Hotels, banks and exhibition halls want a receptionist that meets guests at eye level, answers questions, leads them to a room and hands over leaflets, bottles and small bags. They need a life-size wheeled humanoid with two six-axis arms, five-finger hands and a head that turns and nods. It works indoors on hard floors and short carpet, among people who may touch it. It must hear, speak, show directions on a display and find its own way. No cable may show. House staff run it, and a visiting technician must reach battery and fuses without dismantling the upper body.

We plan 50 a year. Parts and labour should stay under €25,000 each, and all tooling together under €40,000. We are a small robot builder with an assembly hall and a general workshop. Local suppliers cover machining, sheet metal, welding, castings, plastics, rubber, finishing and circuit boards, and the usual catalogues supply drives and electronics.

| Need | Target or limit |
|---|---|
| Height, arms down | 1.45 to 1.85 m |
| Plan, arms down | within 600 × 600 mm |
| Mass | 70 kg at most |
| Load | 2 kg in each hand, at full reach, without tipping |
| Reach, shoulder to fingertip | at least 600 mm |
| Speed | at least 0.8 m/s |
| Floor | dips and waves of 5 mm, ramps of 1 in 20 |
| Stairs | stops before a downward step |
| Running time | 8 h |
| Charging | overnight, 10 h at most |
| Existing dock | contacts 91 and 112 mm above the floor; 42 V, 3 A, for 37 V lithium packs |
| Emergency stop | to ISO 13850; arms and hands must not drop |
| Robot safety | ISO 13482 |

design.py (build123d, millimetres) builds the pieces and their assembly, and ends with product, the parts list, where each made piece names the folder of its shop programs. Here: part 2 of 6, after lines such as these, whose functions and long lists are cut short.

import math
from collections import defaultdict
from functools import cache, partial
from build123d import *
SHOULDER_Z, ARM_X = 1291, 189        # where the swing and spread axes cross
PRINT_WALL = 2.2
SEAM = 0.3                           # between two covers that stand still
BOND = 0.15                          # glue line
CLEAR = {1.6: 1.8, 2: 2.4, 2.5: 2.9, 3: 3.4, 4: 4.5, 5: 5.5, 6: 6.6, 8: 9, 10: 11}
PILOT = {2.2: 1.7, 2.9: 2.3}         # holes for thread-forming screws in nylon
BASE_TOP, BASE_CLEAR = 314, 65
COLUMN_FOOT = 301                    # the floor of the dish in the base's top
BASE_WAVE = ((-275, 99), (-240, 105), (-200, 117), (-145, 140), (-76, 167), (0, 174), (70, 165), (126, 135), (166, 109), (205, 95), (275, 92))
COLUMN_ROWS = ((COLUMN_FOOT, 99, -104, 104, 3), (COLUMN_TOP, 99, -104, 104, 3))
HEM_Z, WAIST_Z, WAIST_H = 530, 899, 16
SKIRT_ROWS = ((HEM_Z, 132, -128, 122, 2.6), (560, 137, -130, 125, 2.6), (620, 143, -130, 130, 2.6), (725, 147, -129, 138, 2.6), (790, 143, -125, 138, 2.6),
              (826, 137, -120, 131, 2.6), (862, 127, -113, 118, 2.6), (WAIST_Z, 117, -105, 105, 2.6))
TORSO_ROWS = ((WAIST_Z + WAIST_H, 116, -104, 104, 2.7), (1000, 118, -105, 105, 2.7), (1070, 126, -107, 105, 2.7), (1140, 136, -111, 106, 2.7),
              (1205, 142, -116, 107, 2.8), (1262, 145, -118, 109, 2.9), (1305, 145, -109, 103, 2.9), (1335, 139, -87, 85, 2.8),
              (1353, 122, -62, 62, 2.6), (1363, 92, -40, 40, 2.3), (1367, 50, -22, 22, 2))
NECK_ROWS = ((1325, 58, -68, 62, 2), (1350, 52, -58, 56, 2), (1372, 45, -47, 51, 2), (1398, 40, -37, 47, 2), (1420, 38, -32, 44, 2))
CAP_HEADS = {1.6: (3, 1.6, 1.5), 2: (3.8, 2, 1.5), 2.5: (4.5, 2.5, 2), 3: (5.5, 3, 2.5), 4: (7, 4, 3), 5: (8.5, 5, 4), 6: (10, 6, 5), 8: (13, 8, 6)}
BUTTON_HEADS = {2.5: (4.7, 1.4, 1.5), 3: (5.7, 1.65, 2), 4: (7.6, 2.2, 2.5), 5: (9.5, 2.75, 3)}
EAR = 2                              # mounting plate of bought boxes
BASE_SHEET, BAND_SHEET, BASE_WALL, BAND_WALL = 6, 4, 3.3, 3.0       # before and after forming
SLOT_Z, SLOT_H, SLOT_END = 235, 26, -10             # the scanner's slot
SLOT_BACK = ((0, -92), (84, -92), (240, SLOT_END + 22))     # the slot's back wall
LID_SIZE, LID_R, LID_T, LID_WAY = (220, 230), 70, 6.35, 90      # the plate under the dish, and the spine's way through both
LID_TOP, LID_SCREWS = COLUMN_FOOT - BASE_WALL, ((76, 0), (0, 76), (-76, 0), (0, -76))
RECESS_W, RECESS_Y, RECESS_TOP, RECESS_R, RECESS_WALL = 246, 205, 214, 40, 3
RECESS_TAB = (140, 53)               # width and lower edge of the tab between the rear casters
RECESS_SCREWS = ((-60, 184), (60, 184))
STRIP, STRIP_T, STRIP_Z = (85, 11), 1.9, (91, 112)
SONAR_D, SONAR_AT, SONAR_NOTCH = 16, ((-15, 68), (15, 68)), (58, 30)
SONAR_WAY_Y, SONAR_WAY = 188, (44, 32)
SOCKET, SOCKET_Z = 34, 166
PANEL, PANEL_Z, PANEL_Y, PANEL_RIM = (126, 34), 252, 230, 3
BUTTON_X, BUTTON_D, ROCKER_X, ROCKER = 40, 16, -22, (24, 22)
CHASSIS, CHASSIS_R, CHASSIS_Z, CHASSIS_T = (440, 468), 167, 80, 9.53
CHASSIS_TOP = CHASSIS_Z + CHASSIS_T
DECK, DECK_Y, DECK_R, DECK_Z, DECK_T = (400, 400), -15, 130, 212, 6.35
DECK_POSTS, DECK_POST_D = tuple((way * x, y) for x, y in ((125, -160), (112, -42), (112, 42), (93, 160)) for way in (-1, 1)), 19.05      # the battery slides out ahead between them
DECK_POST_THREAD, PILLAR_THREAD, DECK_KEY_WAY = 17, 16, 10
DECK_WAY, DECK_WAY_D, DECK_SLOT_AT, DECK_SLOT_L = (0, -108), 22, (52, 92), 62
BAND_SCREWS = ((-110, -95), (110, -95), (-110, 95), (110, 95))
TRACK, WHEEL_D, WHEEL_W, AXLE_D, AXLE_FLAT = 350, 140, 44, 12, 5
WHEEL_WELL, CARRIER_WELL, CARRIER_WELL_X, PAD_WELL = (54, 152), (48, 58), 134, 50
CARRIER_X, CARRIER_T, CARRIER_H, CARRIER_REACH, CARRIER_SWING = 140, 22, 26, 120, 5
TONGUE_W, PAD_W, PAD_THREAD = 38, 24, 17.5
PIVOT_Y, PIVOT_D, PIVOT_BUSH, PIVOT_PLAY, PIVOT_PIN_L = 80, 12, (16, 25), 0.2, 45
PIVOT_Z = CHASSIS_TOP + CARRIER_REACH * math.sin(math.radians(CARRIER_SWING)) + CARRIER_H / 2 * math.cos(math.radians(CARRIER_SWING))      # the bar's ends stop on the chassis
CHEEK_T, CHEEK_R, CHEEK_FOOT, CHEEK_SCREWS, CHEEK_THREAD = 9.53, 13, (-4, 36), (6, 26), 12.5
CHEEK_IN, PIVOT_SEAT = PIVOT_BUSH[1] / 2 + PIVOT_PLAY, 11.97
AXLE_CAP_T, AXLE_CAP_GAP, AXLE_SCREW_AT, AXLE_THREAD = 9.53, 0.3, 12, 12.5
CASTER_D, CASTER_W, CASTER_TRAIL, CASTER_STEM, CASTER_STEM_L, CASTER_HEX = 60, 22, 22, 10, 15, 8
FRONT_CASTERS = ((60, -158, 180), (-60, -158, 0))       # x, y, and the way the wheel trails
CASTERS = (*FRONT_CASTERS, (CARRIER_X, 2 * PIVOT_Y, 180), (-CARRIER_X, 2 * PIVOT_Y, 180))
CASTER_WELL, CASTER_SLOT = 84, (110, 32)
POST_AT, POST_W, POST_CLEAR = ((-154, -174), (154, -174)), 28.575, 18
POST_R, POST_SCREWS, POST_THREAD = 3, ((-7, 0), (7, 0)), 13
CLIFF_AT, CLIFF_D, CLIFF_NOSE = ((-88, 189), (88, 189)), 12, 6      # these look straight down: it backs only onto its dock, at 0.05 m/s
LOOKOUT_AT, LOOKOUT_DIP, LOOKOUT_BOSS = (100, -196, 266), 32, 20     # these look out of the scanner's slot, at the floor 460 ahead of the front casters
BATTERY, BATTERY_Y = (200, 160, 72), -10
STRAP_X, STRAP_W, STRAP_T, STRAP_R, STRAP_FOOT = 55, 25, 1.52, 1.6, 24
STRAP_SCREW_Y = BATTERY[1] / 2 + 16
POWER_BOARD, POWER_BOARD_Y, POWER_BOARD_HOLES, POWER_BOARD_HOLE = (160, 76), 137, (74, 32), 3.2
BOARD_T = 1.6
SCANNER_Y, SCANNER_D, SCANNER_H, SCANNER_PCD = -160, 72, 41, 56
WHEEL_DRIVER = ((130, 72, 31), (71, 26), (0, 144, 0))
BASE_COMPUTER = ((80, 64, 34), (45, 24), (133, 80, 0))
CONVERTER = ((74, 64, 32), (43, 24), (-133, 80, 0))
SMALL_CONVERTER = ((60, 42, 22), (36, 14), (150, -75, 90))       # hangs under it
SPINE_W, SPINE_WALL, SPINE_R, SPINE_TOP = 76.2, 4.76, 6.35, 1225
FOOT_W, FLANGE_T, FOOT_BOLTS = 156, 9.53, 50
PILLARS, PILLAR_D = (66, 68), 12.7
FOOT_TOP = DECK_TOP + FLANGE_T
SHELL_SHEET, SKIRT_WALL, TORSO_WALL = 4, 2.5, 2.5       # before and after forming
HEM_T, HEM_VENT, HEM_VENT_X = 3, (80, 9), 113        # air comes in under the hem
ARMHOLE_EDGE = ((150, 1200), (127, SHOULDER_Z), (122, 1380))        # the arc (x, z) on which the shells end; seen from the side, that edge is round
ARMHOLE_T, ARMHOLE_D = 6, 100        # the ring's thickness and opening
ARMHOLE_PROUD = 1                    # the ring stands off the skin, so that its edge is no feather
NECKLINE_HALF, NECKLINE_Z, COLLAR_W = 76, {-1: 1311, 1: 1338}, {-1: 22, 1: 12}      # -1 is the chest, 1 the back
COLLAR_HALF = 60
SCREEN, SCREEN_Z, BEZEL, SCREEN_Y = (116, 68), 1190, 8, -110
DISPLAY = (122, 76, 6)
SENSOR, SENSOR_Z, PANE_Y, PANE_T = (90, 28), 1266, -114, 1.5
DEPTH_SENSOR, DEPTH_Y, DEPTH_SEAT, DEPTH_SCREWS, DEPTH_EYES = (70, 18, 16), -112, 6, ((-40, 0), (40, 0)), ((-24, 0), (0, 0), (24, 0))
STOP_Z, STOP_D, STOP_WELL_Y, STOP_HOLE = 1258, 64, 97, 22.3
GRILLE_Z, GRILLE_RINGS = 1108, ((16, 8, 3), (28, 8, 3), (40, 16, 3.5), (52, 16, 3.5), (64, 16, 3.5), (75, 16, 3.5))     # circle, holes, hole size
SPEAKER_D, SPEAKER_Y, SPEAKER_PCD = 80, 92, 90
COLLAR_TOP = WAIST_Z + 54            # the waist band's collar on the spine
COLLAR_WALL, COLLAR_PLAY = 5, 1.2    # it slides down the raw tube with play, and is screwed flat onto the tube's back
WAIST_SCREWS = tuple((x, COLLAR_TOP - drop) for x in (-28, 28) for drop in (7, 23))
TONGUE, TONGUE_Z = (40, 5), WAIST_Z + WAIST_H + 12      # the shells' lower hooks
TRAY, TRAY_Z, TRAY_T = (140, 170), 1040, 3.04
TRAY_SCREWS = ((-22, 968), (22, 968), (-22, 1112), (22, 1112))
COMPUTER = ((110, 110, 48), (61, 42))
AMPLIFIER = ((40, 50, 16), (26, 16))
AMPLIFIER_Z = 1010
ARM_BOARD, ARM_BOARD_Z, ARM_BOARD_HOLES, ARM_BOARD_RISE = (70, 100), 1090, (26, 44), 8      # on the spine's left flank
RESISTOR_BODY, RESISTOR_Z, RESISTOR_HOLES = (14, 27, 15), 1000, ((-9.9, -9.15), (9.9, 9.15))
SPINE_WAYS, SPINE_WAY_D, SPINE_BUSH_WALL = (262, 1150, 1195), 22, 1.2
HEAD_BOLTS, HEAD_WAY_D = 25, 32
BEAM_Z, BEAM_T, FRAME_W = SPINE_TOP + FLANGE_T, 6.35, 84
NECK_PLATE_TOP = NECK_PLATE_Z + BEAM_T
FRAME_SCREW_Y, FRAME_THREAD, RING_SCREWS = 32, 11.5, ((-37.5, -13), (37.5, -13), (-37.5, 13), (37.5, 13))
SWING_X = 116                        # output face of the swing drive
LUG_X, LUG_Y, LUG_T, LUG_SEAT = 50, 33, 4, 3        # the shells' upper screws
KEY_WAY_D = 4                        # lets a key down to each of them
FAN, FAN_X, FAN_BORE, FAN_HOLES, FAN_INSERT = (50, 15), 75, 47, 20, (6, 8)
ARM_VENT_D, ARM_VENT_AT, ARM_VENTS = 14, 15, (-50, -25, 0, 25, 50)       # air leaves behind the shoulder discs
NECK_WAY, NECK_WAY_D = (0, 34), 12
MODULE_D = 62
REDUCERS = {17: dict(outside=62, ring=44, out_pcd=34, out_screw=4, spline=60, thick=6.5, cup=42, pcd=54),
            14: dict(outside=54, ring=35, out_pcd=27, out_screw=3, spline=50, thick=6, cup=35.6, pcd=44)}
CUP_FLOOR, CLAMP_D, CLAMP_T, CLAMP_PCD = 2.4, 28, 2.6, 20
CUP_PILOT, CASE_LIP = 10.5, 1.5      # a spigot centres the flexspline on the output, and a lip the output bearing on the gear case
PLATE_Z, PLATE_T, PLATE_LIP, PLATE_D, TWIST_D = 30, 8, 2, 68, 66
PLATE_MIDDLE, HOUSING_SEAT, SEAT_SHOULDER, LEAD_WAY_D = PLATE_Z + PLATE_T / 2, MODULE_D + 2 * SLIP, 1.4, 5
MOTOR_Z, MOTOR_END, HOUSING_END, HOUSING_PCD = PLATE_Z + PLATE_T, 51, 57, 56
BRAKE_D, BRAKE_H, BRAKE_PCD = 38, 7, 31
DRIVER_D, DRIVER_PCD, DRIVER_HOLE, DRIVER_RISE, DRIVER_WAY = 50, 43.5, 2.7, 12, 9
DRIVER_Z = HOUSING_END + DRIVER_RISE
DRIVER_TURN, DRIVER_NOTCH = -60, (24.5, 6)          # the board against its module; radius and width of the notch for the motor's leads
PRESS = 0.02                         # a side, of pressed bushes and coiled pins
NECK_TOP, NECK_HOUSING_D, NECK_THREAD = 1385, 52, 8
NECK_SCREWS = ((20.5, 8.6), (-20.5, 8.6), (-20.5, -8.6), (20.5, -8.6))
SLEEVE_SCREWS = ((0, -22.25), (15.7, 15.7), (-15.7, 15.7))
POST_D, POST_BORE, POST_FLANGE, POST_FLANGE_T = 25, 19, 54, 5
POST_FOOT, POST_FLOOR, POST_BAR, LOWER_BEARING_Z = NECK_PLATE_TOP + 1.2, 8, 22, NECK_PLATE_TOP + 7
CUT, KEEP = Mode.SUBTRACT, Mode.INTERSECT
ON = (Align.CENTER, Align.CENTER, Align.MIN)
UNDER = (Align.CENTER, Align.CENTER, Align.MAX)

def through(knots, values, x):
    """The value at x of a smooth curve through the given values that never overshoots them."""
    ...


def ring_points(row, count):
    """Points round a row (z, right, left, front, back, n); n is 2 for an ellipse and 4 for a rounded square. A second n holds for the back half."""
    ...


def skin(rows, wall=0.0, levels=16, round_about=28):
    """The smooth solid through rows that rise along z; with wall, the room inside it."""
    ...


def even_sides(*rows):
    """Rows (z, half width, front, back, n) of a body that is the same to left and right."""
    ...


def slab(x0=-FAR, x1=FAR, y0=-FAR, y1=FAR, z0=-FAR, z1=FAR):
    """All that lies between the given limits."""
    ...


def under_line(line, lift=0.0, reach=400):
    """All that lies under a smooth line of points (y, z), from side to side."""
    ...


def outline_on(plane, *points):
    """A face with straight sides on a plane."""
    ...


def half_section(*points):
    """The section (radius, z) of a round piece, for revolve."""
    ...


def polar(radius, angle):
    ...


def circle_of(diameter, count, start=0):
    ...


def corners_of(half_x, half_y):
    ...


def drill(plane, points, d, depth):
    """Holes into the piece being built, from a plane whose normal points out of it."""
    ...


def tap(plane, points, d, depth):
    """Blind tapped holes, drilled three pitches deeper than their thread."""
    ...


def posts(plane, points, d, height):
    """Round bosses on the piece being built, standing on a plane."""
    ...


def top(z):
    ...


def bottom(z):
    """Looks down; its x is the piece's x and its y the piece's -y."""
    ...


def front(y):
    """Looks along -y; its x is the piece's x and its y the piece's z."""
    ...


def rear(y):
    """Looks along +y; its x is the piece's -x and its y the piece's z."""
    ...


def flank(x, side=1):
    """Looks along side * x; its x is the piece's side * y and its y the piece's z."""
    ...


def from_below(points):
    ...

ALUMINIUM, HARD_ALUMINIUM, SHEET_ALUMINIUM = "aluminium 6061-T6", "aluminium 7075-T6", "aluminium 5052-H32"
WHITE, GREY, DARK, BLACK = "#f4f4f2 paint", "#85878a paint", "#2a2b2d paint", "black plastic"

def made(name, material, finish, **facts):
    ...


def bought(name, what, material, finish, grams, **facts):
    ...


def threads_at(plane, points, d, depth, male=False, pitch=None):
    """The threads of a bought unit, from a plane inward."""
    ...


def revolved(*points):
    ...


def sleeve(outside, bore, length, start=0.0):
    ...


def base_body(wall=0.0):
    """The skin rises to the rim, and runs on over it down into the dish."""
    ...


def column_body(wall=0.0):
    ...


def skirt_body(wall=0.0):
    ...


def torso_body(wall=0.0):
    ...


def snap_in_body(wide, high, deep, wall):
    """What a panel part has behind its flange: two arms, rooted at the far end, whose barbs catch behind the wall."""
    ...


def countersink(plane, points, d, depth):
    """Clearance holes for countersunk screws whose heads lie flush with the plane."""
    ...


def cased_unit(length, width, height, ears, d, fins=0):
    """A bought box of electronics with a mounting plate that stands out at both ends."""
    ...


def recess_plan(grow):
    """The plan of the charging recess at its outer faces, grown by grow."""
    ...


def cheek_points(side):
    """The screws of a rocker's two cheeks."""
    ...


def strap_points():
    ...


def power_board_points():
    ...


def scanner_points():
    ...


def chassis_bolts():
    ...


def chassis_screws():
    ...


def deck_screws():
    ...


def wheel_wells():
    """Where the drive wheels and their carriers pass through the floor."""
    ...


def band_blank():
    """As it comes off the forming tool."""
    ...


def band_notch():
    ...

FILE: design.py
def band_openings():
    """For wheels, casters, posts, step sensors and sonars."""
    with BuildPart() as openings:
        with BuildSketch():
            add(wheel_wells())
            with Locations([c[:2] for c in CASTERS]):
                Circle(CASTER_WELL / 2)
                RectangleRounded(*CASTER_SLOT, 8)
            with Locations(POST_AT):
                RectangleRounded(POST_W + 3, POST_W + 3, 4.5)
            with Locations(CLIFF_AT):
                Circle(CLIFF_D / 2 + 2)
            with Locations((0, RECESS_Y)):
                RectangleRounded(*SONAR_NOTCH, 5)
        extrude(amount=CHASSIS_TOP + 2)
    return openings.part


@made("Lower band", "ABS", GREY)
def make_lower_band():
    with BuildPart() as band:
        add(band_blank())
        add(under_line(BASE_WAVE), mode=KEEP)
        add(band_notch(), mode=CUT)
        add(band_openings(), mode=CUT)
        drill(bottom(BASE_CLEAR), from_below(BAND_SCREWS), CLEAR[4], BAND_WALL)
    return band.part


@made("Top plate", SHEET_ALUMINIUM, "aluminium")
def make_top_plate():
    """The base shell is screwed onto it. With the four screws of the pillars out, both lift up the spine to bare battery, fuses and boards."""
    with BuildPart() as plate:
        with BuildSketch():
            RectangleRounded(*LID_SIZE, LID_R)
            RectangleRounded(LID_WAY, LID_WAY, 8, mode=CUT)
        extrude(amount=LID_T)
        drill(top(LID_T), corners_of(*PILLARS), CLEAR[5], LID_T)
        drill(top(LID_T), LID_SCREWS, 4, LID_T)
    return plate.part


def lookout_place(side=1):
    """Where a front step sensor's lens lies; z runs back along its body."""
    x, y, z = LOOKOUT_AT
    return Plane((side * x, y, z), (1, 0, 0), (0, *polar(1, LOOKOUT_DIP)))


@made("Left slot liner", "resin", "#b4b4b4 paint")
def make_left_slot_liner():
    """Floor, roof and back wall of one half of the scanner's slot, with a boss in the roof for a step sensor."""
    plan = [(SEAM / 2, SLOT_BACK[0][1]), *SLOT_BACK[1:], (260, -260), (SEAM / 2, -260)]
    with BuildPart() as liner:
        extrude(outline_on(top(SLOT_Z - PRINT_WALL), *[(x, y + 2.5) for x, y in plan]), SLOT_H + 2 * PRINT_WALL, dir=(0, 0, 1))
        seat = lookout_place().offset(CLIFF_NOSE + CHASSIS_T)
        posts(seat.offset(-38), [(0, 0)], LOOKOUT_BOSS, 38)
        drill(seat, [(0, 0)], CLIFF_D + BOND, 38)
        add(slab(z1=SLOT_Z - PRINT_WALL), mode=CUT)
        extrude(outline_on(top(SLOT_Z), *[(x - 1, y) for x, y in plan]), SLOT_H, dir=(0, 0, 1), mode=CUT)
        add(base_body(BASE_WALL + BOND), mode=KEEP)
        drill(top(SLOT_Z + 1), [(0, SCANNER_Y)], SCANNER_D + 4, 10)
    return liner.part


@made("Right slot liner", "resin", "#b4b4b4 paint")
def make_right_slot_liner():
    return mirror(make_left_slot_liner(), Plane.YZ)


@made("Charging recess", "PA12", "#dcdcdc paint")
def make_charging_recess():
    face = rear(RECESS_Y)
    with BuildPart() as recess:
        extrude(Pos(0, 0, BASE_CLEAR + 3) * recess_plan(0), RECESS_TOP - BASE_CLEAR - 3)
        extrude(recess_plan(-RECESS_WALL), RECESS_TOP - RECESS_WALL, mode=CUT)
        add(slab(y0=RECESS_Y + 26, z1=CHASSIS_Z + 1), mode=CUT)
        add(slab(y0=RECESS_Y + 10, z0=CHASSIS_Z + 1) - base_body(), mode=CUT)
        with BuildSketch(face):
            with Locations((0, RECESS_TAB[1])):
                RectangleRounded(RECESS_TAB[0], 30, 4, align=(Align.CENTER, Align.MIN))
        extrude(amount=-RECESS_WALL)
        with Locations([(x, y + 5, CHASSIS_TOP) for x, y in RECESS_SCREWS]):
            Box(24, 28, 5, align=ON)
        drill(top(CHASSIS_TOP + 5), RECESS_SCREWS, CLEAR[4], 5)
        with BuildSketch(face):
            with Locations([(0, z) for z in STRIP_Z]):
                SlotOverall(STRIP[0] + 2 * SEAM, STRIP[1] + 2 * SEAM)
        extrude(amount=-1, mode=CUT)
        drill(face, [(0, z) for z in STRIP_Z], 5, RECESS_WALL)
        drill(face, SONAR_AT, SONAR_D + BOND, RECESS_WALL)
        with Locations(face * Pos(0, SOCKET_Z)):
            Box(SOCKET - 6 + SEAM, SOCKET - 6 + SEAM, 2 * RECESS_WALL, mode=CUT)
    return recess.part


@made("Charging strip", "copper", "copper")
def make_charging_strip():
    with BuildPart() as strip:
        with BuildSketch():
            SlotOverall(*STRIP)
        extrude(amount=STRIP_T)
    return strip.part


@made("Switch panel", "PA12", "#cfcfcf paint")
def make_switch_panel():
    face = rear(PANEL_Y) * Pos(0, PANEL_Z)
    with BuildPart() as panel:
        with BuildSketch(Plane(face).offset(-PRINT_WALL)):
            SlotOverall(PANEL[0] - 2 * BOND, PANEL[1] - 2 * BOND)
        extrude(amount=30)
        with BuildSketch(Plane(face)):
            SlotOverall(PANEL[0] - 4, PANEL[1] - 4)
        extrude(amount=30, mode=CUT)
        add(base_body(-PANEL_RIM), mode=KEEP)
        drill(Plane(face), [(-BUTTON_X, 0)], BUTTON_D + SEAM, PRINT_WALL)
        with Locations(face * Pos(-ROCKER_X, 0)):
            Box(ROCKER[0] - 3 + SEAM, ROCKER[1] - 3 + SEAM, 2 * PRINT_WALL, mode=CUT)
    return panel.part


@bought("Start button", "16 mm panel push button, momentary, 48 V 1 A", "stainless steel", "steel", 12, threads=threads_at(top(-1), [(0, 0)], BUTTON_D, 10, True, 1))
def make_start_button():
    return revolved((0, -20), (BUTTON_D / 2, -20), (BUTTON_D / 2, 0), (10, 0), (9, 1.5), (6.5, 1.5), (6.5, 2.5), (0, 2.5))


def ring_nut(d, across, high):
    with BuildPart() as nut:
        with BuildSketch():
            RegularPolygon(across / 2, 6, major_radius=False)
            Circle(d / 2, mode=CUT)
        extrude(amount=-high)
    return nut.part


@bought("Start button nut", "ring nut M16 x 1 of the push button", "brass", "nickel", 2, threads=threads_at(top(0), [(0, 0)], BUTTON_D, 3, False, 1))
def make_start_button_nut():
    return ring_nut(BUTTON_D, 19, 3)


@bought("Main switch", "snap-in rocker switch 24 x 22, 48 V DC 20 A", "nylon", BLACK, 10)
def make_main_switch():
    with BuildPart() as switch:
        add(snap_in_body(ROCKER[0] - 3, ROCKER[1] - 3, 18, PRINT_WALL))
        Box(*ROCKER, 2, align=ON)
        extrude(outline_on(flank(-8), (-8, 2), (8, 2), (8, 5), (0, 3), (-8, 2.5)), 16, dir=(1, 0, 0))
    return switch.part


@bought("Charging socket", "snap-in panel socket for the charger's plug, keyed, 42 V 5 A", "nylon", BLACK, 18)
def make_charging_socket():
    with BuildPart() as socket:
        with BuildSketch():
            RectangleRounded(SOCKET, SOCKET + 2, 4)
        extrude(amount=2.5)
        add(snap_in_body(SOCKET - 6, SOCKET - 6, 16, RECESS_WALL))
        drill(top(2.5), [(0, 0)], 16, 12)
        posts(top(-9.5), circle_of(8, 3), 2, 9)
    return socket.part


@bought("Docking sonar", "ultrasonic transducer 16 mm, 40 kHz", "aluminium", BLACK, 4)
def make_docking_sonar():
    return revolved((0, -10), (SONAR_D / 2, -10), (SONAR_D / 2, 0), (10, 0), (10, 1.5), (7, 1.5), (7, 0.5), (0, 0.5))


# ================================================================ Chassis
@made("Chassis plate", "mild steel S235", DARK)
def make_chassis_plate():
    face = top(CHASSIS_T)
    with BuildPart() as plate:
        with BuildSketch():
            RectangleRounded(*CHASSIS, CHASSIS_R)
            add(recess_plan(2), mode=CUT)
            add(wheel_wells(), mode=CUT)
            with Locations((0, SONAR_WAY_Y + 10)):
                RectangleRounded(*SONAR_WAY, 6, mode=CUT)
            with Locations([c[:2] for c in CASTERS if c not in FRONT_CASTERS]):
                Circle(PAD_WELL / 2, mode=CUT)
        extrude(amount=CHASSIS_T)
        drill(face, [c[:2] for c in FRONT_CASTERS], CASTER_STEM, CHASSIS_T)
        drill(face, cheek_points(1) + cheek_points(-1), CLEAR[5], CHASSIS_T)
        drill(face, CLIFF_AT, CLIFF_D, CHASSIS_T)
        drill(face, chassis_bolts(), CLEAR[6], CHASSIS_T)
        drill(face, chassis_screws(), 4, CHASSIS_T)
        drill(face, power_board_points(), 3, CHASSIS_T)
    return plate.part


@made("Deck", "mild steel S235", DARK)
def make_deck():
    face = top(DECK_T)
    with BuildPart() as deck:
        with BuildSketch():
            with Locations((0, DECK_Y)):
                RectangleRounded(*DECK, DECK_R)
            with Locations(DECK_WAY):
                Circle(DECK_WAY_D / 2, mode=CUT)
            with Locations((0, DECK_SLOT_AT[1])), GridLocations(2 * DECK_SLOT_AT[0], 0, 2, 1):
                SlotOverall(DECK_SLOT_L, DECK_WAY_D, mode=CUT)
            with Locations([p for p in strap_points() if p[1] < 0]):
                Circle(DECK_KEY_WAY / 2, mode=CUT)      # a key reaches the battery straps through these and the slots
            Circle(SPINE_W / 3, mode=CUT)
        extrude(amount=DECK_T)
        drill(face, DECK_POSTS, CLEAR[6], DECK_T)
        drill(face, corners_of(FOOT_BOLTS, FOOT_BOLTS), CLEAR[8], DECK_T)
        drill(face, corners_of(*PILLARS), CLEAR[5], DECK_T)
        drill(face, deck_screws(), 4, DECK_T)
        drill(face, scanner_points(), CLEAR[3], DECK_T)
    return deck.part


def pillar(d, length, thread, depth):
    """A turned pillar, tapped at both ends."""
    with BuildPart() as post:
        Cylinder(d / 2, length, align=ON)
        chamfer(post.edges().filter_by(GeomType.CIRCLE), 0.5)
        tap(top(length), [(0, 0)], thread, depth)
        tap(bottom(0), [(0, 0)], thread, depth)
    return post.part


@made("Deck post", ALUMINIUM, "aluminium")
def make_deck_post():
    return pillar(DECK_POST_D, DECK_Z - CHASSIS_TOP, 6, DECK_POST_THREAD)


@made("Column pillar", ALUMINIUM, "aluminium")
def make_column_pillar():
    return pillar(PILLAR_D, LID_TOP - LID_T - FOOT_TOP, 5, PILLAR_THREAD)


def axle_screw_points():
    return [(-AXLE_SCREW_AT, 0), (AXLE_SCREW_AT, 0)]


def carrier_soles():
    """The undersides of the rocker's tongue and of its pad."""
    return front(AXLE_CAP_GAP - AXLE_FLAT), front(CHASSIS_Z - WHEEL_D / 2)


@made("Wheel carrier", ALUMINIUM, "aluminium")
def make_wheel_carrier():
    """The rocker, about the wheel's axle, which lies along z; y is up. The axle bears up into the tongue, the caster on the pad."""
    middle, (tongue, pad) = PIVOT_Z - WHEEL_D / 2, carrier_soles()
    with BuildPart() as carrier:
        with BuildSketch() as outline:
            with Locations((PIVOT_Y, middle)):
                Rectangle(2 * CARRIER_REACH, CARRIER_H)
            for x, wide, sole in ((0, TONGUE_W, tongue), (2 * PIVOT_Y, PAD_W, pad)):
                with Locations((x, middle)):
                    Rectangle(wide, middle - sole.origin.Y, align=(Align.CENTER, Align.MAX))
            fillet([v for v in outline.vertices() if abs(v.Y - middle + CARRIER_H / 2) < 0.1 and abs(v.X - PIVOT_Y) < CARRIER_REACH - 1], 6)
            with Locations((0, -AXLE_D / 2)):
                SlotCenterToCenter(AXLE_D, AXLE_D, rotation=90, mode=CUT)
        extrude(amount=CARRIER_T / 2, both=True)
        drill(top(CARRIER_T / 2), [(PIVOT_Y, middle)], PIVOT_BUSH[0], CARRIER_T)
        tap(tongue, axle_screw_points(), 5, AXLE_THREAD)
        tap(pad, [(2 * PIVOT_Y, 0)], CASTER_STEM, PAD_THREAD)
    return carrier.part


@made("Axle cap", "mild steel S235", "zinc steel")
def make_axle_cap():
    """Its screws draw it onto the axle's flat, which takes the motor's torque."""
    with BuildPart() as cap:
        with BuildSketch():
            RectangleRounded(TONGUE_W, CARRIER_T, 3)
        extrude(amount=AXLE_CAP_T)
        drill(top(AXLE_CAP_T), axle_screw_points(), CLEAR[5], AXLE_CAP_T)
    return cap.part


def cheek_sole():
    return front(CHASSIS_TOP - PIVOT_Z), [(x, CHEEK_T / 2) for x in CHEEK_SCREWS]


@made("Rocker cheek", ALUMINIUM, "aluminium")
def make_rocker_cheek():
    """About the rocker's pivot; y is up."""
    (start, end), low = CHEEK_FOOT, CHASSIS_TOP - PIVOT_Z
    with BuildPart() as cheek:
        with BuildSketch():
            Circle(CHEEK_R)
            Polygon((start, low), (end, low), (end, -4), polar(CHEEK_R - 0.01, 62), polar(CHEEK_R - 0.01, 205), align=None)
        extrude(amount=CHEEK_T)
        drill(top(CHEEK_T), [(0, 0)], PIVOT_SEAT, CHEEK_T)
        tap(*cheek_sole(), 5, CHEEK_THREAD)
    return cheek.part


@bought("Pivot bush", "plain bearing bush 12 x 16 x 25, sintered bronze", "bronze", "bronze", 15)
def make_pivot_bush():
    outside, length = PIVOT_BUSH
    return sleeve(outside + 2 * PRESS, PIVOT_D + 0.03, length, -length / 2)


HUB_MOTOR = "hub motor wheel 140 mm, brushless direct drive, 36 V 150 W, 5 N m, with Hall sensors, encoder, spring-applied brake 2 N m and sealed bearings"


@bought("Hub motor stator", HUB_MOTOR, "steel", "steel", 1450)
def make_hub_motor_stator():
    """The axle points to -z, and has a flat."""
    end = CARRIER_X - CARRIER_T / 2 - TRACK / 2
    with BuildPart() as stator:
        revolve(half_section((2.5, end), (AXLE_D / 2 - 0.02, end), (AXLE_D / 2 - 0.02, end + CARRIER_T), (8.5, end + CARRIER_T), (8.5, -14), (46, -14), (46, 14),
                             (8.5, 14), (8.5, 18), (0, 18), (0, 0), (2.5, 0)), Axis.Z)
        add(slab(x0=AXLE_FLAT, z1=end + CARRIER_T), mode=CUT)
    return stator.part


@bought("Hub motor wheel", HUB_MOTOR, "rubber", "#262626 rubber", 1400)
def make_hub_motor_wheel():
    r, w = WHEEL_D / 2, WHEEL_W / 2
    with BuildPart() as wheel:
        with BuildSketch(Plane.XZ) as section:
            Polygon((8.55, -w + 2), (52, -w + 2), (54, -w), (r, -w), (r, w), (54, w), (52, w - 2), (0, w - 2), (0, 18.1), (8.55, 18.1), (8.55, 14.1), (46.5, 14.1),
                    (46.5, -14.1), (8.55, -14.1), align=None)
            fillet(section.vertices().group_by(Axis.X)[-1], 10)
        revolve(axis=Axis.Z)
    return wheel.part


CASTER = "swivel castor 60 mm, polyurethane wheel, ball raceway, M10 stem, 50 kg"


@bought("Caster stem", CASTER, "steel", "zinc steel", 60, threads=threads_at(top(CASTER_STEM_L), [(0, 0)], CASTER_STEM, CASTER_STEM_L, male=True))
def make_caster_stem():
    race = -CASTER_HEX
    with BuildPart() as stem:
        revolve(half_section((0, CASTER_STEM_L), (CASTER_STEM / 2, CASTER_STEM_L), (CASTER_STEM / 2, 0), (8, 0), (8, race), (20, race), (20, race - 3), (6, race - 3), (6, race - 8.2),
                             (12, race - 8.2), (12, race - 10.5), (0, race - 10.5)), Axis.Z)
        with BuildSketch():
            RegularPolygon(8.5, 6, major_radius=False)
        extrude(amount=race)
    return stem.part


@bought("Caster fork", CASTER, "steel", "blackened steel", 130)
def make_caster_fork():
    drop, half, race = CASTER_D / 2 - CHASSIS_Z, CASTER_W / 2 + 1, -CASTER_HEX
    with BuildPart() as fork:
        with BuildSketch(front(half + 2.5)):
            Polygon((-16, race - 4), (CASTER_TRAIL - 7, drop - 3), (CASTER_TRAIL, drop - 7), (CASTER_TRAIL + 7, drop - 3), (CASTER_TRAIL + 5, race - 17), (16, race - 4), align=None)
        extrude(amount=2 * half + 5)
        add(slab(y0=-half, y1=half, z1=race - 8), mode=CUT)
        add(sleeve(44, 12.1, 5, race - 8.1))
        drill(top(race), [(0, 0)], 12.1, 9)
        drill(top(race - 8.1), [(0, 0)], 24.4, 3)
        posts(front(half), [(CASTER_TRAIL, drop)], 8, 2 * half)
    return fork.part


@bought("Caster wheel", CASTER, "polyurethane", "#262626 rubber", 70)
def make_caster_wheel():
    with BuildPart() as wheel:
        Cylinder(CASTER_D / 2, CASTER_W)
        fillet(wheel.edges().filter_by(GeomType.CIRCLE), 6)
        Cylinder(8, CASTER_W + 1.8)
        Hole(4.05)
    return wheel.part


@made("Front post", ALUMINIUM, "#c9cbce paint")
def make_front_post():
    with BuildPart() as post:
        with BuildSketch():
            RectangleRounded(POST_W, POST_W, POST_R)
        extrude(amount=POST_CLEAR - CHASSIS_Z)
        tap(top(0), POST_SCREWS, 6, POST_THREAD)
    return post.part


@bought("Step sensor", "time-of-flight distance sensor M12 x 1, 1 m, 12 V", "brass", "nickel", 22, threads=threads_at(top(CHASSIS_T), [(0, 0)], CLIFF_D, CHASSIS_T, True, 1))
def make_step_sensor():
    with BuildPart() as sensor:
        revolve(half_section((0, -CLIFF_NOSE), (5, -CLIFF_NOSE), (5, 0), (CLIFF_D / 2, 0), (CLIFF_D / 2, CHASSIS_T), (5, CHASSIS_T), (5, 36), (0, 36)), Axis.Z)
        with BuildSketch(top(CHASSIS_T)):
            RegularPolygon(8.5, 6, major_radius=False)
        extrude(amount=4)
    return sensor.part


@bought("Front step sensor", "time-of-flight distance sensor, smooth barrel 12 with a collar, 1 m, 12 V", "brass", "nickel", 22)
def make_front_step_sensor():
    r = CLIFF_D / 2
    return revolved((0, -CLIFF_NOSE), (5, -CLIFF_NOSE), (5, 0), (r, 0), (r, CHASSIS_T), (8.5, CHASSIS_T), (8.5, CHASSIS_T + 2), (5, CHASSIS_T + 2), (5, 36), (0, 36))


@bought("Battery", "lithium-ion battery pack 37 V 20.8 Ah, with protection board and thermistor", "lithium cells", "#1f6fd0 plastic", 4900)
def make_battery():
    with BuildPart() as pack:
        Box(*BATTERY, align=ON)
        for side in (1, -1):        # the straps lie inside two raised ends
            with Locations((side * (BATTERY[0] / 2 + STRAP_X + STRAP_W / 2 + 0.1) / 2, 0, 0)):
                Box(BATTERY[0] / 2 - STRAP_X - STRAP_W / 2 - 0.1, BATTERY[1] + 4, BATTERY[2] + 2, align=ON)
        fillet(pack.edges().filter_by(Axis.X).filter_by(lambda e: e.center().Z > 1), 4)
    return pack.part


@made("Battery strap", "steel DC01", "zinc steel")
def make_battery_strap():
    half, high = BATTERY[1] / 2, BATTERY[2]
    with BuildPart() as strap:
        with BuildSketch(flank(-STRAP_W / 2)) as section:
            Rectangle(2 * (half + STRAP_T), high + STRAP_T, align=(Align.CENTER, Align.MIN))
            Rectangle(2 * (half + STRAP_FOOT), STRAP_T, align=(Align.CENTER, Align.MIN))
            Rectangle(2 * half, high, align=(Align.CENTER, Align.MIN), mode=CUT)
            at = lambda y, z: [v for v in section.vertices() if abs(abs(v.X) - y) < 0.01 and abs(v.Y - z) < 0.01]
            fillet(at(half, high) + at(half + STRAP_T, STRAP_T), STRAP_R)
            fillet(at(half, 0) + at(half + STRAP_T, high + STRAP_T), STRAP_R + STRAP_T)
        extrude(amount=STRAP_W)
        drill(top(STRAP_T), [(0, -STRAP_SCREW_Y), (0, STRAP_SCREW_Y)], CLEAR[4], STRAP_T)
    return strap.part


@made("Power board", "FR4", "green")
def make_power_board():
    with BuildPart() as board:
        with BuildSketch():
            RectangleRounded(*POWER_BOARD, 3)
        extrude(amount=BOARD_T)
        drill(top(BOARD_T), corners_of(*POWER_BOARD_HOLES), POWER_BOARD_HOLE, BOARD_T)
    return board.part


@bought("Scanner", "laser scanner, 905 nm, single plane, 270 degrees, 20 m, 12 V", "plastic", BLACK, 190, threads=threads_at(bottom(0), circle_of(SCANNER_PCD, 4, 45), 3, 8))
def make_scanner():
    with BuildPart() as scanner:
        revolve(half_section((0, 0), (SCANNER_D / 2, 0), (SCANNER_D / 2, 18), (SCANNER_D / 2 - 3, 19), (SCANNER_D / 2 - 5, SCANNER_H), (0, SCANNER_H)), Axis.Z)
        drill(bottom(0), circle_of(SCANNER_PCD, 4, 45), 3, 8)
    return scanner.part


@bought("Wheel driver", "two-channel hub motor servo driver, 24 to 48 V, 2 x 15 A, CAN, two brake outputs, with a dynamic brake that shorts the motors when its supply is cut", "aluminium", "blackened steel", 430)
def make_wheel_driver():
    return cased_unit(*WHEEL_DRIVER[0], corners_of(*WHEEL_DRIVER[1]), 4, 7)


@bought("Base computer", "fanless navigation computer with nine-axis attitude sensor, 12 V 15 W", "aluminium", "aluminium", 380)
def make_base_computer():
    return cased_unit(*BASE_COMPUTER[0], corners_of(*BASE_COMPUTER[1]), 4, 6)


@bought("Arm converter", "DC-DC converter 36 V to 24 V, limited to 15 A", "aluminium", "aluminium", 520)
def make_arm_converter():
    return cased_unit(*CONVERTER[0], corners_of(*CONVERTER[1]), 4, 8)


@bought("Computer converter", "DC-DC converter 36 V to 19 V 3.5 A and 12 V 6 A", "aluminium", "aluminium", 160)
def make_computer_converter():
    return cased_unit(*SMALL_CONVERTER[0], corners_of(*SMALL_CONVERTER[1]), 4, 5)


# ================================================================ Column, skirt and torso
def amplifier_points():
    return [(x, AMPLIFIER_Z + z) for x, z in corners_of(*AMPLIFIER[1])]


def arm_board_points():
    return [(y, ARM_BOARD_Z + z) for y, z in corners_of(*ARM_BOARD_HOLES)]


def resistor_points():
    return [(y, RESISTOR_Z + z) for y, z in RESISTOR_HOLES]


@made("Spine", ALUMINIUM, "aluminium")
def make_spine():
    with BuildPart() as spine:
        with BuildSketch(top(FOOT_TOP)):
            RectangleRounded(SPINE_W, SPINE_W, SPINE_R)
            RectangleRounded(SPINE_W - 2 * SPINE_WALL, SPINE_W - 2 * SPINE_WALL, SPINE_R - SPINE_WALL, mode=CUT)
        extrude(amount=SPINE_TOP - FOOT_TOP)
        for wall in (front(-SPINE_W / 2), rear(SPINE_W / 2)):
            drill(wall, [(0, z) for z in SPINE_WAYS], SPINE_WAY_D, SPINE_WALL)
        drill(front(-SPINE_W / 2), TRAY_SCREWS, 4, SPINE_WALL)
        drill(rear(SPINE_W / 2), WAIST_SCREWS, 4, SPINE_WALL)
        drill(rear(SPINE_W / 2), amplifier_points(), 3, SPINE_WALL)
        drill(flank(SPINE_W / 2), arm_board_points() + resistor_points(), 3, SPINE_WALL)
    return spine.part


@bought("Spine bush", "nylon cable bush 22 x 19.6, ribbed, with a collar", "nylon", "black plastic", 0.6)
def make_spine_bush():
    r, bore, end = SPINE_WAY_D / 2 + PRESS, SPINE_WAY_D / 2 - SPINE_BUSH_WALL, -SPINE_WALL - 1
    return revolved((bore + 0.4, end), (r - 0.3, end), (r, end + 1), (r, 0), (r + 1, 0), (r + 1, 1), (bore + 0.8, 1), (bore, 0.2), (bore, end + 0.4))


@made("Spine foot", ALUMINIUM, "aluminium")
def make_spine_foot():
    with BuildPart() as foot:
        with BuildSketch():
            RectangleRounded(FOOT_W, FOOT_W, 10)
            Circle(SPINE_W / 3, mode=CUT)
        extrude(amount=FLANGE_T)
        drill(top(FLANGE_T), corners_of(FOOT_BOLTS, FOOT_BOLTS), 8, FLANGE_T)
        drill(top(FLANGE_T), corners_of(*PILLARS), CLEAR[5], FLANGE_T)
    return foot.part


@made("Spine head", ALUMINIUM, "aluminium")
def make_spine_head():
    with BuildPart() as head:
        with BuildSketch():
            RectangleRounded(SPINE_W - 4, SPINE_W - 4, SPINE_R - 2)
            Circle(HEAD_WAY_D / 2, mode=CUT)
        extrude(amount=FLANGE_T)
        drill(top(FLANGE_T), corners_of(HEAD_BOLTS, HEAD_BOLTS), 6, FLANGE_T)
    return head.part


@made("Column cover", "resin", WHITE)
def make_column_cover():
    """Stands in the base's dish, over the heads of its screws, and slides up into the skirt to bare them."""
    with BuildPart() as cover:
        add(column_body())
        add(column_body(PRINT_WALL).intersect(slab(z0=COLUMN_FOOT + 3)), mode=CUT)
        with BuildSketch(top(COLUMN_FOOT)):
            Circle(84)
        extrude(amount=3, mode=CUT)
        drill(top(COLUMN_FOOT + 3), corners_of(*PILLARS), CAP_HEADS[5][0] + 2 * SEAM, 3)
    return cover.part


def half_of(side):
    """The front (-1) or the back (1) of a body, short of the seam."""
    return slab(y0=SEAM / 2) if side > 0 else slab(y1=-SEAM / 2)


def skirt_half(side):
    with BuildPart() as half:
        add(skirt_body())
        add(skirt_body(SKIRT_WALL), mode=CUT)
        add(half_of(side), mode=KEEP)
    return half.part


@made("Front skirt", "ABS", WHITE)
def make_front_skirt():
    return skirt_half(-1)


@made("Back skirt", "ABS", WHITE)
def make_back_skirt():
    return skirt_half(1)


def row_face(rows, z, wall):
    """The section of a body at z, drawn in by wall."""
    rows = even_sides(*rows)
    _, x0, x1, y0, y1, n = [through([r[0] for r in rows], column, z) for column in zip(*rows)]
    ring = ring_points((0, x0, x1, y0, y1, n), 32)
    ring = [p - Vector(b.Y - a.Y, a.X - b.X).normalized() * wall for a, p, b in zip(ring[-1:] + ring, ring, ring[1:] + ring[:1])]
    return Face(Wire([Edge.make_spline(ring, periodic=True, parameters=list(range(33)))]))


@made("Hem ring", "ABS", WHITE)
def make_hem_ring():
    """Holds the skirt's halves together and closes the gap to the column."""
    with BuildPart() as ring:
        extrude(row_face(SKIRT_ROWS, HEM_Z, SKIRT_WALL + 0.05), HEM_T, dir=(0, 0, 1))
        extrude(row_face(COLUMN_ROWS, HEM_Z, -1.5), HEM_T, dir=(0, 0, 1), mode=CUT)
        with BuildSketch():
            with GridLocations(2 * HEM_VENT_X, 0, 2, 1):
                SlotOverall(*HEM_VENT, rotation=90)
        extrude(amount=HEM_T, mode=CUT)
    return ring.part


def fan_points():
    return [(way * FAN_X + corner, corner) for way in (1, -1) for corner in (FAN_HOLES, -FAN_HOLES)]


WAIST_FAN = "fan 50 x 50 x 15, 12 V 1.5 W"


@bought("Fan frame", WAIST_FAN, "nylon", BLACK, 18)
def make_fan_frame():
    with BuildPart() as frame:
        with BuildSketch():
            RectangleRounded(FAN[0], FAN[0], 3)
            Circle(FAN_BORE / 2, mode=CUT)
        extrude(amount=FAN[1])
        with BuildSketch(top(FAN[1])):
            Circle(12)
            Rectangle(FAN_BORE + 1, 3)
            Rectangle(3, FAN_BORE + 1)
        extrude(amount=-2)
        drill(top(FAN[1]), corners_of(FAN_HOLES, FAN_HOLES), 4.3, FAN[1])
    return frame.part


@bought("Fan rotor", WAIST_FAN, "nylon", BLACK, 10)
def make_fan_rotor():
    with BuildPart() as rotor:
        posts(top(1), [(0, 0)], 24, FAN[1] - 3)
        with Locations((0, 0, 6.5)), PolarLocations(16.5, 7):
            Box(11.5, 11, 1, rotation=(45, 0, 0))
    return rotor.part


@bought("Fan insert", "knurled brass insert for bonding, M4 x 8", "brass", "brass", 1, threads=threads_at(top(0), [(0, 0)], 4, FAN_INSERT[1]))
def make_fan_insert():
    return sleeve(FAN_INSERT[0], 4, FAN_INSERT[1], -FAN_INSERT[1])

@made("Waist band", "resin", GREY)
def make_waist_band():
    """The grey band, with a lip for the skirt, a lip for the torso, and a web to its collar on the spine; the web carries two fans."""
    waist = lambda z, wall: Pos(0, 0, z) * row_face(SKIRT_ROWS, WAIST_Z, wall)
    up, web = (0, 0, 1), WAIST_Z + WAIST_H
    with BuildPart() as band:
        extrude(waist(WAIST_Z + BOND, -0.5), WAIST_H - 2 * BOND, dir=up)
        add(skirt_body(SKIRT_WALL + BOND).intersect(slab(z0=WAIST_Z - 10)))
        extrude(Pos(0, 0, web - 1) * row_face(TORSO_ROWS, web, TORSO_WALL + 0.5), 7, dir=up)
        extrude(waist(WAIST_Z - 11, 5.5), WAIST_H + 8, dir=up, mode=CUT)
        extrude(waist(web, 6.5), 7, dir=up, mode=CUT)
        with Locations((0, 0, web - 3)):
            Box(SPINE_W + 2 * COLLAR_WALL, SPINE_W + 2 * COLLAR_WALL, COLLAR_TOP - web + 3, align=ON)
            with GridLocations(0, 156, 1, 2):
                Box(TONGUE[0] + 8, 16, TONGUE_Z + TONGUE[1] + 7 - web, align=ON)
        with Locations((0, 0, TONGUE_Z - SEAM)):
            with GridLocations(0, 156, 1, 2):
                Box(TONGUE[0] + 2 * SEAM, 17, TONGUE[1] + 2 * SEAM, align=ON, mode=CUT)
        with BuildSketch(top(web - 4)) as bore:
            with Locations((0, -COLLAR_PLAY / 2)):
                Rectangle(SPINE_W + COLLAR_PLAY, SPINE_W + COLLAR_PLAY)
        extrude(amount=COLLAR_TOP - web + 4, mode=CUT)
        extrude(offset(bore.sketch, 2, kind=Kind.INTERSECTION, mode=Mode.PRIVATE), 3, taper=45, mode=CUT)       # lead-in
        with Locations((0, 0, web)):
            with GridLocations(2 * FAN_X, 0, 2, 1):
                Cylinder(FAN_BORE / 2 - 1, 10, mode=CUT)
        posts(bottom(web), from_below(fan_points()), 11, FAN_INSERT[1] + 2)
        drill(top(web), fan_points(), FAN_INSERT[0] + BOND, FAN_INSERT[1])
        drill(rear(SPINE_W / 2 + COLLAR_WALL), WAIST_SCREWS, CLEAR[4], COLLAR_WALL)
    return band.part


def beyond_armhole(shift=0.0, side=1):
    """All that lies outside the curved edge of an armhole."""
    low, middle, high = (Vector(side * (x + shift), -200, z) for x, z in ARMHOLE_EDGE)
    corners = [high, Vector(side * 250, -200, high.Z), Vector(side * 250, -200, low.Z), low]
    outline = Wire([Edge.make_three_point_arc(low, middle, high), *(Edge.make_line(a, b) for a, b in zip(corners, corners[1:]))])
    return Solid.extrude(Face(outline), (0, 400, 0))


def neckline(side, inner=False, grow=0.0):
    """The scoop for the neck in the chest (-1) or the back (1): an arc of a circle, seen from the front."""
    half, low = (COLLAR_HALF, NECKLINE_Z[side] + COLLAR_W[side]) if inner else (NECKLINE_HALF, NECKLINE_Z[side])
    rise = TORSO_ROWS[-2][0] - low
    radius = (half * half + rise * rise) / (2 * rise)
    return Solid.make_cylinder(radius + grow, 150, Plane((0, 0, low + radius), z_dir=(0, side, 0)))


def grille_holes():
    return [((x, GRILLE_Z + z), d) for circle, count, d in GRILLE_RINGS for x, z in circle_of(circle, count)]


@cache
def torso_blank(side):
    """As it comes off the forming tool."""
    return (torso_body() - torso_body(TORSO_WALL)) & half_of(side)


def screen_opening():
    with BuildPart() as opening:
        with BuildSketch(front(-80)):
            with Locations((0, SCREEN_Z)):
                RectangleRounded(SCREEN[0] + 2 * BEZEL, SCREEN[1] + 2 * BEZEL, 5)
        extrude(amount=60)
    return opening.part


def sensor_opening():
    with BuildPart() as opening:
        with BuildSketch(front(-80)):
            with Locations((0, SENSOR_Z)):
                SlotOverall(*SENSOR)
        extrude(amount=60)
    return opening.part


def stop_opening():
    return Solid.make_cylinder(STOP_D / 2 + 2, 60, Plane((0, 80, STOP_Z), z_dir=(0, 1, 0)))


@made("Chest shell", "ABS", WHITE)
def make_chest_shell():
    with BuildPart() as shell:
        add(torso_blank(-1))
        add([beyond_armhole(0, 1), beyond_armhole(0, -1), neckline(-1), screen_opening(), sensor_opening()], mode=CUT)
    return shell.part


@made("Back shell", "ABS", WHITE)
def make_back_shell():
    with BuildPart() as shell:
        add(torso_blank(1))
        add([beyond_armhole(0, 1), beyond_armhole(0, -1), neckline(1), stop_opening()], mode=CUT)
        with BuildSketch(rear(80)):
            for at, d in grille_holes():
                with Locations(at):
                    Circle(d / 2)
        extrude(amount=60, mode=CUT)
    return shell.part


def shell_lining():
    """What lies inside the torso shells, less a glue line."""
    return torso_body(TORSO_WALL + BOND)


def shell_lug(side):
    """Bonded inside a shell under the neckline; its two forked arms slide under screws in the neck plate, whose heads drop into seats."""
    low = NECKLINE_Z[side] - 18
    with BuildPart() as lug:
        for x in (-LUG_X, LUG_X):
            with Locations((x, side * 80, NECK_PLATE_TOP)):
                Box(12, 2 * (80 - LUG_Y + 6), LUG_T, align=ON)
            with Locations((x, side * (FRAME_W / 2 + 43), low)):
                Box(12, 80, NECK_PLATE_TOP + 1 - low, align=ON)
        with Locations((0, side * 110, low)):
            Box(2 * LUG_X, 44, 12, align=ON)
        add(shell_lining(), mode=KEEP)
        drill(top(NECK_PLATE_TOP + LUG_T), [(-LUG_X, side * LUG_Y), (LUG_X, side * LUG_Y)], BUTTON_HEADS[3][0] + 2 * SEAM, LUG_T - LUG_SEAT)
        with BuildSketch(top(NECK_PLATE_TOP)):
            with Locations((0, side * (LUG_Y - 5))), GridLocations(2 * LUG_X, 0, 2, 1):
                SlotCenterToCenter(10, CLEAR[3], rotation=90)
        extrude(amount=LUG_T, mode=CUT)
    return lug.part


@made("Chest lug", "PA12", "white plastic")
def make_chest_lug():
    return shell_lug(-1)


@made("Back lug", "PA12", "white plastic")
def make_back_lug():
    return shell_lug(1)


@made("Shell hook", "PA12", "white plastic")
def make_shell_hook():
    """Bonded inside a shell at the waist; its tongue slides into the waist band."""
    with BuildPart() as hook:
        with Locations((0, 92, TONGUE_Z)):
            Box(TONGUE[0], 40, TONGUE[1], align=ON)
        chamfer(hook.edges().group_by(Axis.Y)[0], 1)
        with Locations((0, 106, TONGUE_Z)):
            Box(TONGUE[0], 20, 22, align=ON)
        add(shell_lining(), mode=KEEP)
    return hook.part


@made("Screen bezel", "PA12", "#a3a5a8 paint")
def make_screen_bezel():
    face = front(SCREEN_Y).shift_origin((0, SCREEN_Y, SCREEN_Z))
    with BuildPart() as bezel:
        with BuildSketch(face.offset(-DISPLAY[2])):
            RectangleRounded(SCREEN[0] + 2 * (BEZEL - BOND), SCREEN[1] + 2 * (BEZEL - BOND), 5)
        extrude(amount=DISPLAY[2] + 7)
        chamfer(bezel.edges().group_by(Axis.Y)[0], 1.5)
        with Locations(face):
            Box(DISPLAY[0] + 0.6, DISPLAY[1] + 0.6, DISPLAY[2], align=UNDER, mode=CUT)
        with BuildSketch(face):
            Rectangle(*SCREEN)
        with BuildSketch(face.offset(7)):
            Rectangle(SCREEN[0] + 5, SCREEN[1] + 5)
        loft(mode=CUT)
    return bezel.part


@bought("Screen", "5 inch touch display, 800 x 480, 5 V 2 W", "glass", "#0b0b0c plastic", 110)
def make_screen():
    with BuildPart() as screen:
        Box(*DISPLAY, align=UNDER)
        with Locations((0, 0, -DISPLAY[2])):
            Box(80, 50, 6, align=UNDER)
    return screen.part


@made("Sensor window", "acrylic", "#0b0b0c plastic")
def make_sensor_window():
    """A flat pane of black acrylic that passes infrared."""
    with BuildPart() as window:
        with BuildSketch():
            SlotOverall(SENSOR[0] - 2 * SEAM, SENSOR[1] - 2 * SEAM)
        extrude(amount=PANE_T)
    return window.part


@made("Sensor holder", "PA12", "#141414 plastic")
def make_sensor_holder():
    """Bonded behind the chest's opening. It carries the pane, and its webs keep the projector's light from the two cameras."""
    back = front(DEPTH_Y + DEPTH_SEAT).shift_origin((0, DEPTH_Y + DEPTH_SEAT, SENSOR_Z))
    reach = DEPTH_Y + DEPTH_SEAT - PANE_Y
    with BuildPart() as holder:
        with BuildSketch(back):
            SlotOverall(SENSOR[0] + 10, SENSOR[1] + 10)
        extrude(amount=reach + 4)
        add(shell_lining(), mode=KEEP)
        with BuildSketch(back.offset(reach)):
            SlotOverall(*SENSOR)
        extrude(amount=4, mode=CUT)
        with BuildSketch(back):
            SlotOverall(SENSOR[0] - 2 * SEAM, SENSOR[1] - 2 * SEAM)
        extrude(amount=reach)
        with Locations(back):
            Box(DEPTH_SENSOR[0] + 2 * SEAM, DEPTH_SENSOR[1] + 2 * SEAM, DEPTH_SEAT, align=ON, mode=CUT)
        drill(back.offset(reach), DEPTH_EYES, 14, reach)
        drill(back.offset(DEPTH_SEAT), DEPTH_SCREWS, PILOT[2.2], DEPTH_SEAT)
    return holder.part


@bought("Depth sensor", "infrared depth camera module 70 x 18 with mounting ears, USB, 5 V 2 W", "aluminium", BLACK, 35)
def make_depth_sensor():
    with BuildPart() as sensor:
        Box(*DEPTH_SENSOR, align=UNDER)
        with BuildSketch(top(-DEPTH_SEAT)):
            SlotCenterToCenter(2 * DEPTH_SCREWS[1][0], 7)
        extrude(amount=-EAR)
        drill(top(0), DEPTH_EYES, 8, 1)
        drill(top(-DEPTH_SEAT), DEPTH_SCREWS, CLEAR[2], EAR)
    return sensor.part


@made("Button well", "PA12", "white plastic")
def make_button_well():
    face = rear(STOP_WELL_Y)
    with BuildPart() as well:
        posts(face.offset(-3), [(0, STOP_Z)], STOP_D + 16, 30)
        add(shell_lining(), mode=KEEP)
        drill(face.offset(30), [(0, STOP_Z)], STOP_D + 4, 30)
        drill(face, [(0, STOP_Z)], STOP_HOLE, 3)
    return well.part


STOP_SWITCH = "emergency stop switch, 22 mm, latching, two normally closed contacts, 60 V 6 A, with 64 mm mushroom"


@bought("Stop switch", STOP_SWITCH, "nylon", BLACK, 45, threads=threads_at(top(-3), [(0, 0)], 22, 8, True, 1))
def make_stop_switch():
    with BuildPart() as switch:
        revolve(half_section((0, -36), (9, -36), (9, -11), (11, -11), (11, 0), (15, 0), (15, 4), (5.05, 4), (5.05, -8), (0, -8)), Axis.Z)
    return switch.part


@bought("Stop button", STOP_SWITCH, "nylon", "#e01010 plastic", 20)
def make_stop_button():
    """It still stands proud of the back when it has latched, so a flat hand can work it."""
    with BuildPart() as button:
        with BuildSketch(Plane.XZ):
            with BuildLine():
                Polyline((0, 23), (0, -4), (5, -4), (5, 8), (STOP_D / 2, 8), (STOP_D / 2, 20))
                RadiusArc((STOP_D / 2, 20), (0, 23), -172)
            make_face()
        revolve(axis=Axis.Z)
    return button.part


@bought("Stop switch nut", "ring nut M22 x 1 of the emergency stop switch", "nylon", BLACK, 3, threads=threads_at(top(0), [(0, 0)], 22, 5, False, 1))
def make_stop_switch_nut():
    return ring_nut(22, 27, 5)


@made("Speaker ring", "PA12", "#303030 plastic")
def make_speaker_ring():
    face = rear(SPEAKER_Y)
    with BuildPart() as ring:
        posts(face, [(0, GRILLE_Z)], SPEAKER_PCD + 8, 30)
        add(shell_lining(), mode=KEEP)
        drill(face.offset(30), [(0, GRILLE_Z)], SPEAKER_D, 30)
        drill(front(SPEAKER_Y), [(x, GRILLE_Z + z) for x, z in circle_of(SPEAKER_PCD, 4, 45)], PILOT[2.9], 8.5)
    return ring.part


@bought("Speaker", "full-range loudspeaker 80 mm, 4 ohm 10 W", "steel", BLACK, 210)
def make_speaker():
    with BuildPart() as speaker:
        revolve(half_section((0, -8), (10, -12), (36, 0), (SPEAKER_PCD / 2 + 4, 0), (SPEAKER_PCD / 2 + 4, -2), (39, -2), (24, -20), (24, -36), (0, -36)), Axis.Z)
        drill(top(0), circle_of(SPEAKER_PCD, 4, 45), CLEAR[3], 2)
    return speaker.part


@made("Computer tray", SHEET_ALUMINIUM, "aluminium")
def make_computer_tray():
    with BuildPart() as tray:
        with BuildSketch():
            RectangleRounded(*TRAY, 12)
        extrude(amount=TRAY_T)
        drill(top(TRAY_T), [(x, z - TRAY_Z) for x, z in TRAY_SCREWS], CLEAR[4], TRAY_T)
        drill(top(TRAY_T), corners_of(*COMPUTER[1]), 3, TRAY_T)
    return tray.part


@bought("Main computer", "vision and speech computer with graphics processor and fan, 19 V 45 W", "aluminium", "blackened steel", 760)
def make_main_computer():
    with BuildPart() as computer:
        add(cased_unit(*COMPUTER[0], corners_of(*COMPUTER[1]), 3))
        drill(top(COMPUTER[0][2]), [(0, 0)], 70, 10)
        posts(top(COMPUTER[0][2] - 10), [(0, 0)], 26, 9)
        with Locations((0, 0, COMPUTER[0][2] - 10)), PolarLocations(23, 7):
            Box(22, 2, 8, align=ON)
    return computer.part


@bought("Amplifier", "class D audio amplifier, 12 V 15 W", "aluminium", "aluminium", 50)
def make_amplifier():
    return cased_unit(*AMPLIFIER[0], corners_of(*AMPLIFIER[1]), 3, 4)


@made("Arm board", "FR4", "green")
def make_arm_board():
    with BuildPart() as board:
        with BuildSketch():
            RectangleRounded(*ARM_BOARD, 3)
        extrude(amount=BOARD_T)
        drill(top(BOARD_T), corners_of(*ARM_BOARD_HOLES), POWER_BOARD_HOLE, BOARD_T)
    return board.part


@bought("Shunt resistor", "wire-wound resistor in a finned aluminium case, 10 ohm 25 W", "aluminium", "#c8a032 paint", 14)
def make_shunt_resistor():
    """Burns what the arms give back when they sink or brake; the spine is its heat sink."""
    wide, long, high = RESISTOR_BODY
    with BuildPart() as resistor:
        Box(wide, long, high, align=ON)
        with Locations([(*p, 0) for p in RESISTOR_HOLES]):
            Box(8, 8, EAR, align=ON)
        drill(top(EAR), RESISTOR_HOLES, CLEAR[3], EAR)
        posts(front(long / 2 + 8), [(0, high / 2)], 2.5, long + 16)
    return resistor.part


def frame_points():
    return corners_of(SWING_X - PLATE_MIDDLE, FRAME_SCREW_Y)


def frame_plan():
    with BuildSketch() as plan:
        RectangleRounded(2 * (SWING_X - PLATE_Z + PLATE_LIP), FRAME_W, 4)
    return plan.sketch


@made("Shoulder beam", ALUMINIUM, "aluminium")
def make_shoulder_beam():
    with BuildPart() as beam:
        extrude(frame_plan(), BEAM_T)
        drill(top(BEAM_T), [(0, 0)], HEAD_WAY_D, BEAM_T)
        drill(top(BEAM_T), corners_of(HEAD_BOLTS, HEAD_BOLTS), CLEAR[6], BEAM_T)
        drill(top(BEAM_T), frame_points(), CLEAR[5], BEAM_T)
    return beam.part


@made("Neck plate", ALUMINIUM, "aluminium")
def make_neck_plate():
    face = top(BEAM_T)
    with BuildPart() as plate:
        extrude(frame_plan(), BEAM_T)
        drill(face, [(0, 0)], POST_D + 1, BEAM_T)
        with BuildSketch():
            with Locations((0, NECK_WAY[1] + NECK_WAY_D / 2)):
                SlotCenterToCenter(NECK_WAY_D, NECK_WAY_D, rotation=90)
        extrude(amount=BEAM_T, mode=CUT)
        drill(face, frame_points(), CLEAR[5], BEAM_T)
        countersink(face, servo_face_points(), 2.5, BEAM_T)
        drill(face, corners_of(LUG_X, LUG_Y), 3, BEAM_T)
        drill(face, NECK_SCREWS, CLEAR[3], BEAM_T)
    return plate.part


@made("Left armhole ring", "PA12", "#6e7073 paint")
def make_left_armhole_ring():
    """Closes the torso round the shoulder; its barrel reaches in to the shoulder plate."""
    seat = flank(SWING_X - PLATE_Z + PLATE_LIP).shift_origin((SWING_X - PLATE_Z + PLATE_LIP, 0, SHOULDER_Z))
    outline = (torso_body() & beyond_armhole(SEAM)).faces().sort_by(SortBy.AREA)[0]
    with BuildPart() as ring:
        add(Solid.extrude(outline, (ARMHOLE_T, 0, 0)))
        add(torso_body(-ARMHOLE_PROUD), mode=KEEP)
        with BuildPart():
            posts(seat, [(0, 0)], ARMHOLE_D + 2 * PRINT_WALL, 60)
            add(beyond_armhole(2), mode=CUT)
            add(torso_body(TORSO_WALL + 1), mode=KEEP)
        drill(seat.offset(63), [(0, 0)], ARMHOLE_D, 60)
        drill(seat.offset(3), [(0, 0)], MODULE_D + 2 * CASE_LIP + 2, 3)
        for angle in ARM_VENTS:
            drill(Plane(seat.offset(ARM_VENT_AT).origin, z_dir=(0, *polar(1, angle - 90))).offset(ARMHOLE_D / 2 + 4), [(0, 0)], ARM_VENT_D, 7)
        drill(seat.offset(3), RING_SCREWS, CLEAR[3], 3)
    return ring.part


@made("Right armhole ring", "PA12", "#6e7073 paint")
def make_right_armhole_ring():
    return mirror(make_left_armhole_ring(), Plane.YZ)


def yoke_of_torso(inner, grow):
    """The top of the torso's skin inside the neckline or the collar."""
    with BuildPart() as piece:
        add([neckline(side, inner, grow) for side in (-1, 1)])
        add(torso_body(), mode=KEEP)
        add(torso_body(TORSO_WALL), mode=CUT)
    return piece.part


@made("Collar", "PA12", "#6e7073 paint")
def make_collar():
    with BuildPart() as collar:
        add(yoke_of_torso(False, -SEAM))
        add([neckline(side, True) for side in (-1, 1)], mode=CUT)
    return collar.part


@made("Neck sleeve", "PA12", WHITE)
def make_neck_sleeve():
    rows = even_sides(*NECK_ROWS)
    with BuildPart() as neck:
        add(skin(rows))
        add(torso_body(1), mode=CUT)
        add(yoke_of_torso(True, -BOND))
        add(skin(rows, PRINT_WALL).intersect(slab(z1=NECK_TOP)), mode=CUT)
        add(skin(rows, PRINT_WALL).intersect(slab(z0=NECK_TOP + 3)), mode=CUT)
        with BuildSketch(top(NECK_TOP)):
            Circle(POST_D / 2 + 4.5)
            RectangleRounded(POST_FLANGE + 2, POST_BAR + 2, 3)
        extrude(amount=3, mode=CUT)
        drill(top(NECK_TOP + 3), [NECK_WAY], NECK_WAY_D + 2, 3)
        drill(top(NECK_TOP + 3), SLEEVE_SCREWS, CLEAR[3], 3)
        drill(top(NECK_TOP), corners_of(LUG_X, LUG_Y), KEY_WAY_D, NECK_TOP - NECK_PLATE_TOP)
    return neck.part


# ================================================================ Joint module
def stack_points(size):
    return circle_of(REDUCERS[size]["pcd"], 6)


def output_points(size):
    return circle_of(REDUCERS[size]["out_pcd"], 6)


def clamp_points():
    return circle_of(CLAMP_PCD, 6, 30)


def housing_points():
    return circle_of(HOUSING_PCD, 4, 45)


def driver_points():
    return circle_of(DRIVER_PCD, 3, 90)


def board_screw_points():
    """The same, as the board has them."""
    return circle_of(DRIVER_PCD, 3, 90 - DRIVER_TURN)


def driver_place():
    return Pos(0, 0, DRIVER_Z) * Rot(0, 0, DRIVER_TURN)


def brake_points():
    return circle_of(BRAKE_PCD, 3, 30)


def lead_way():
    """Where the motor's leads leave its housing."""
    return polar(DRIVER_PCD / 2, 0)
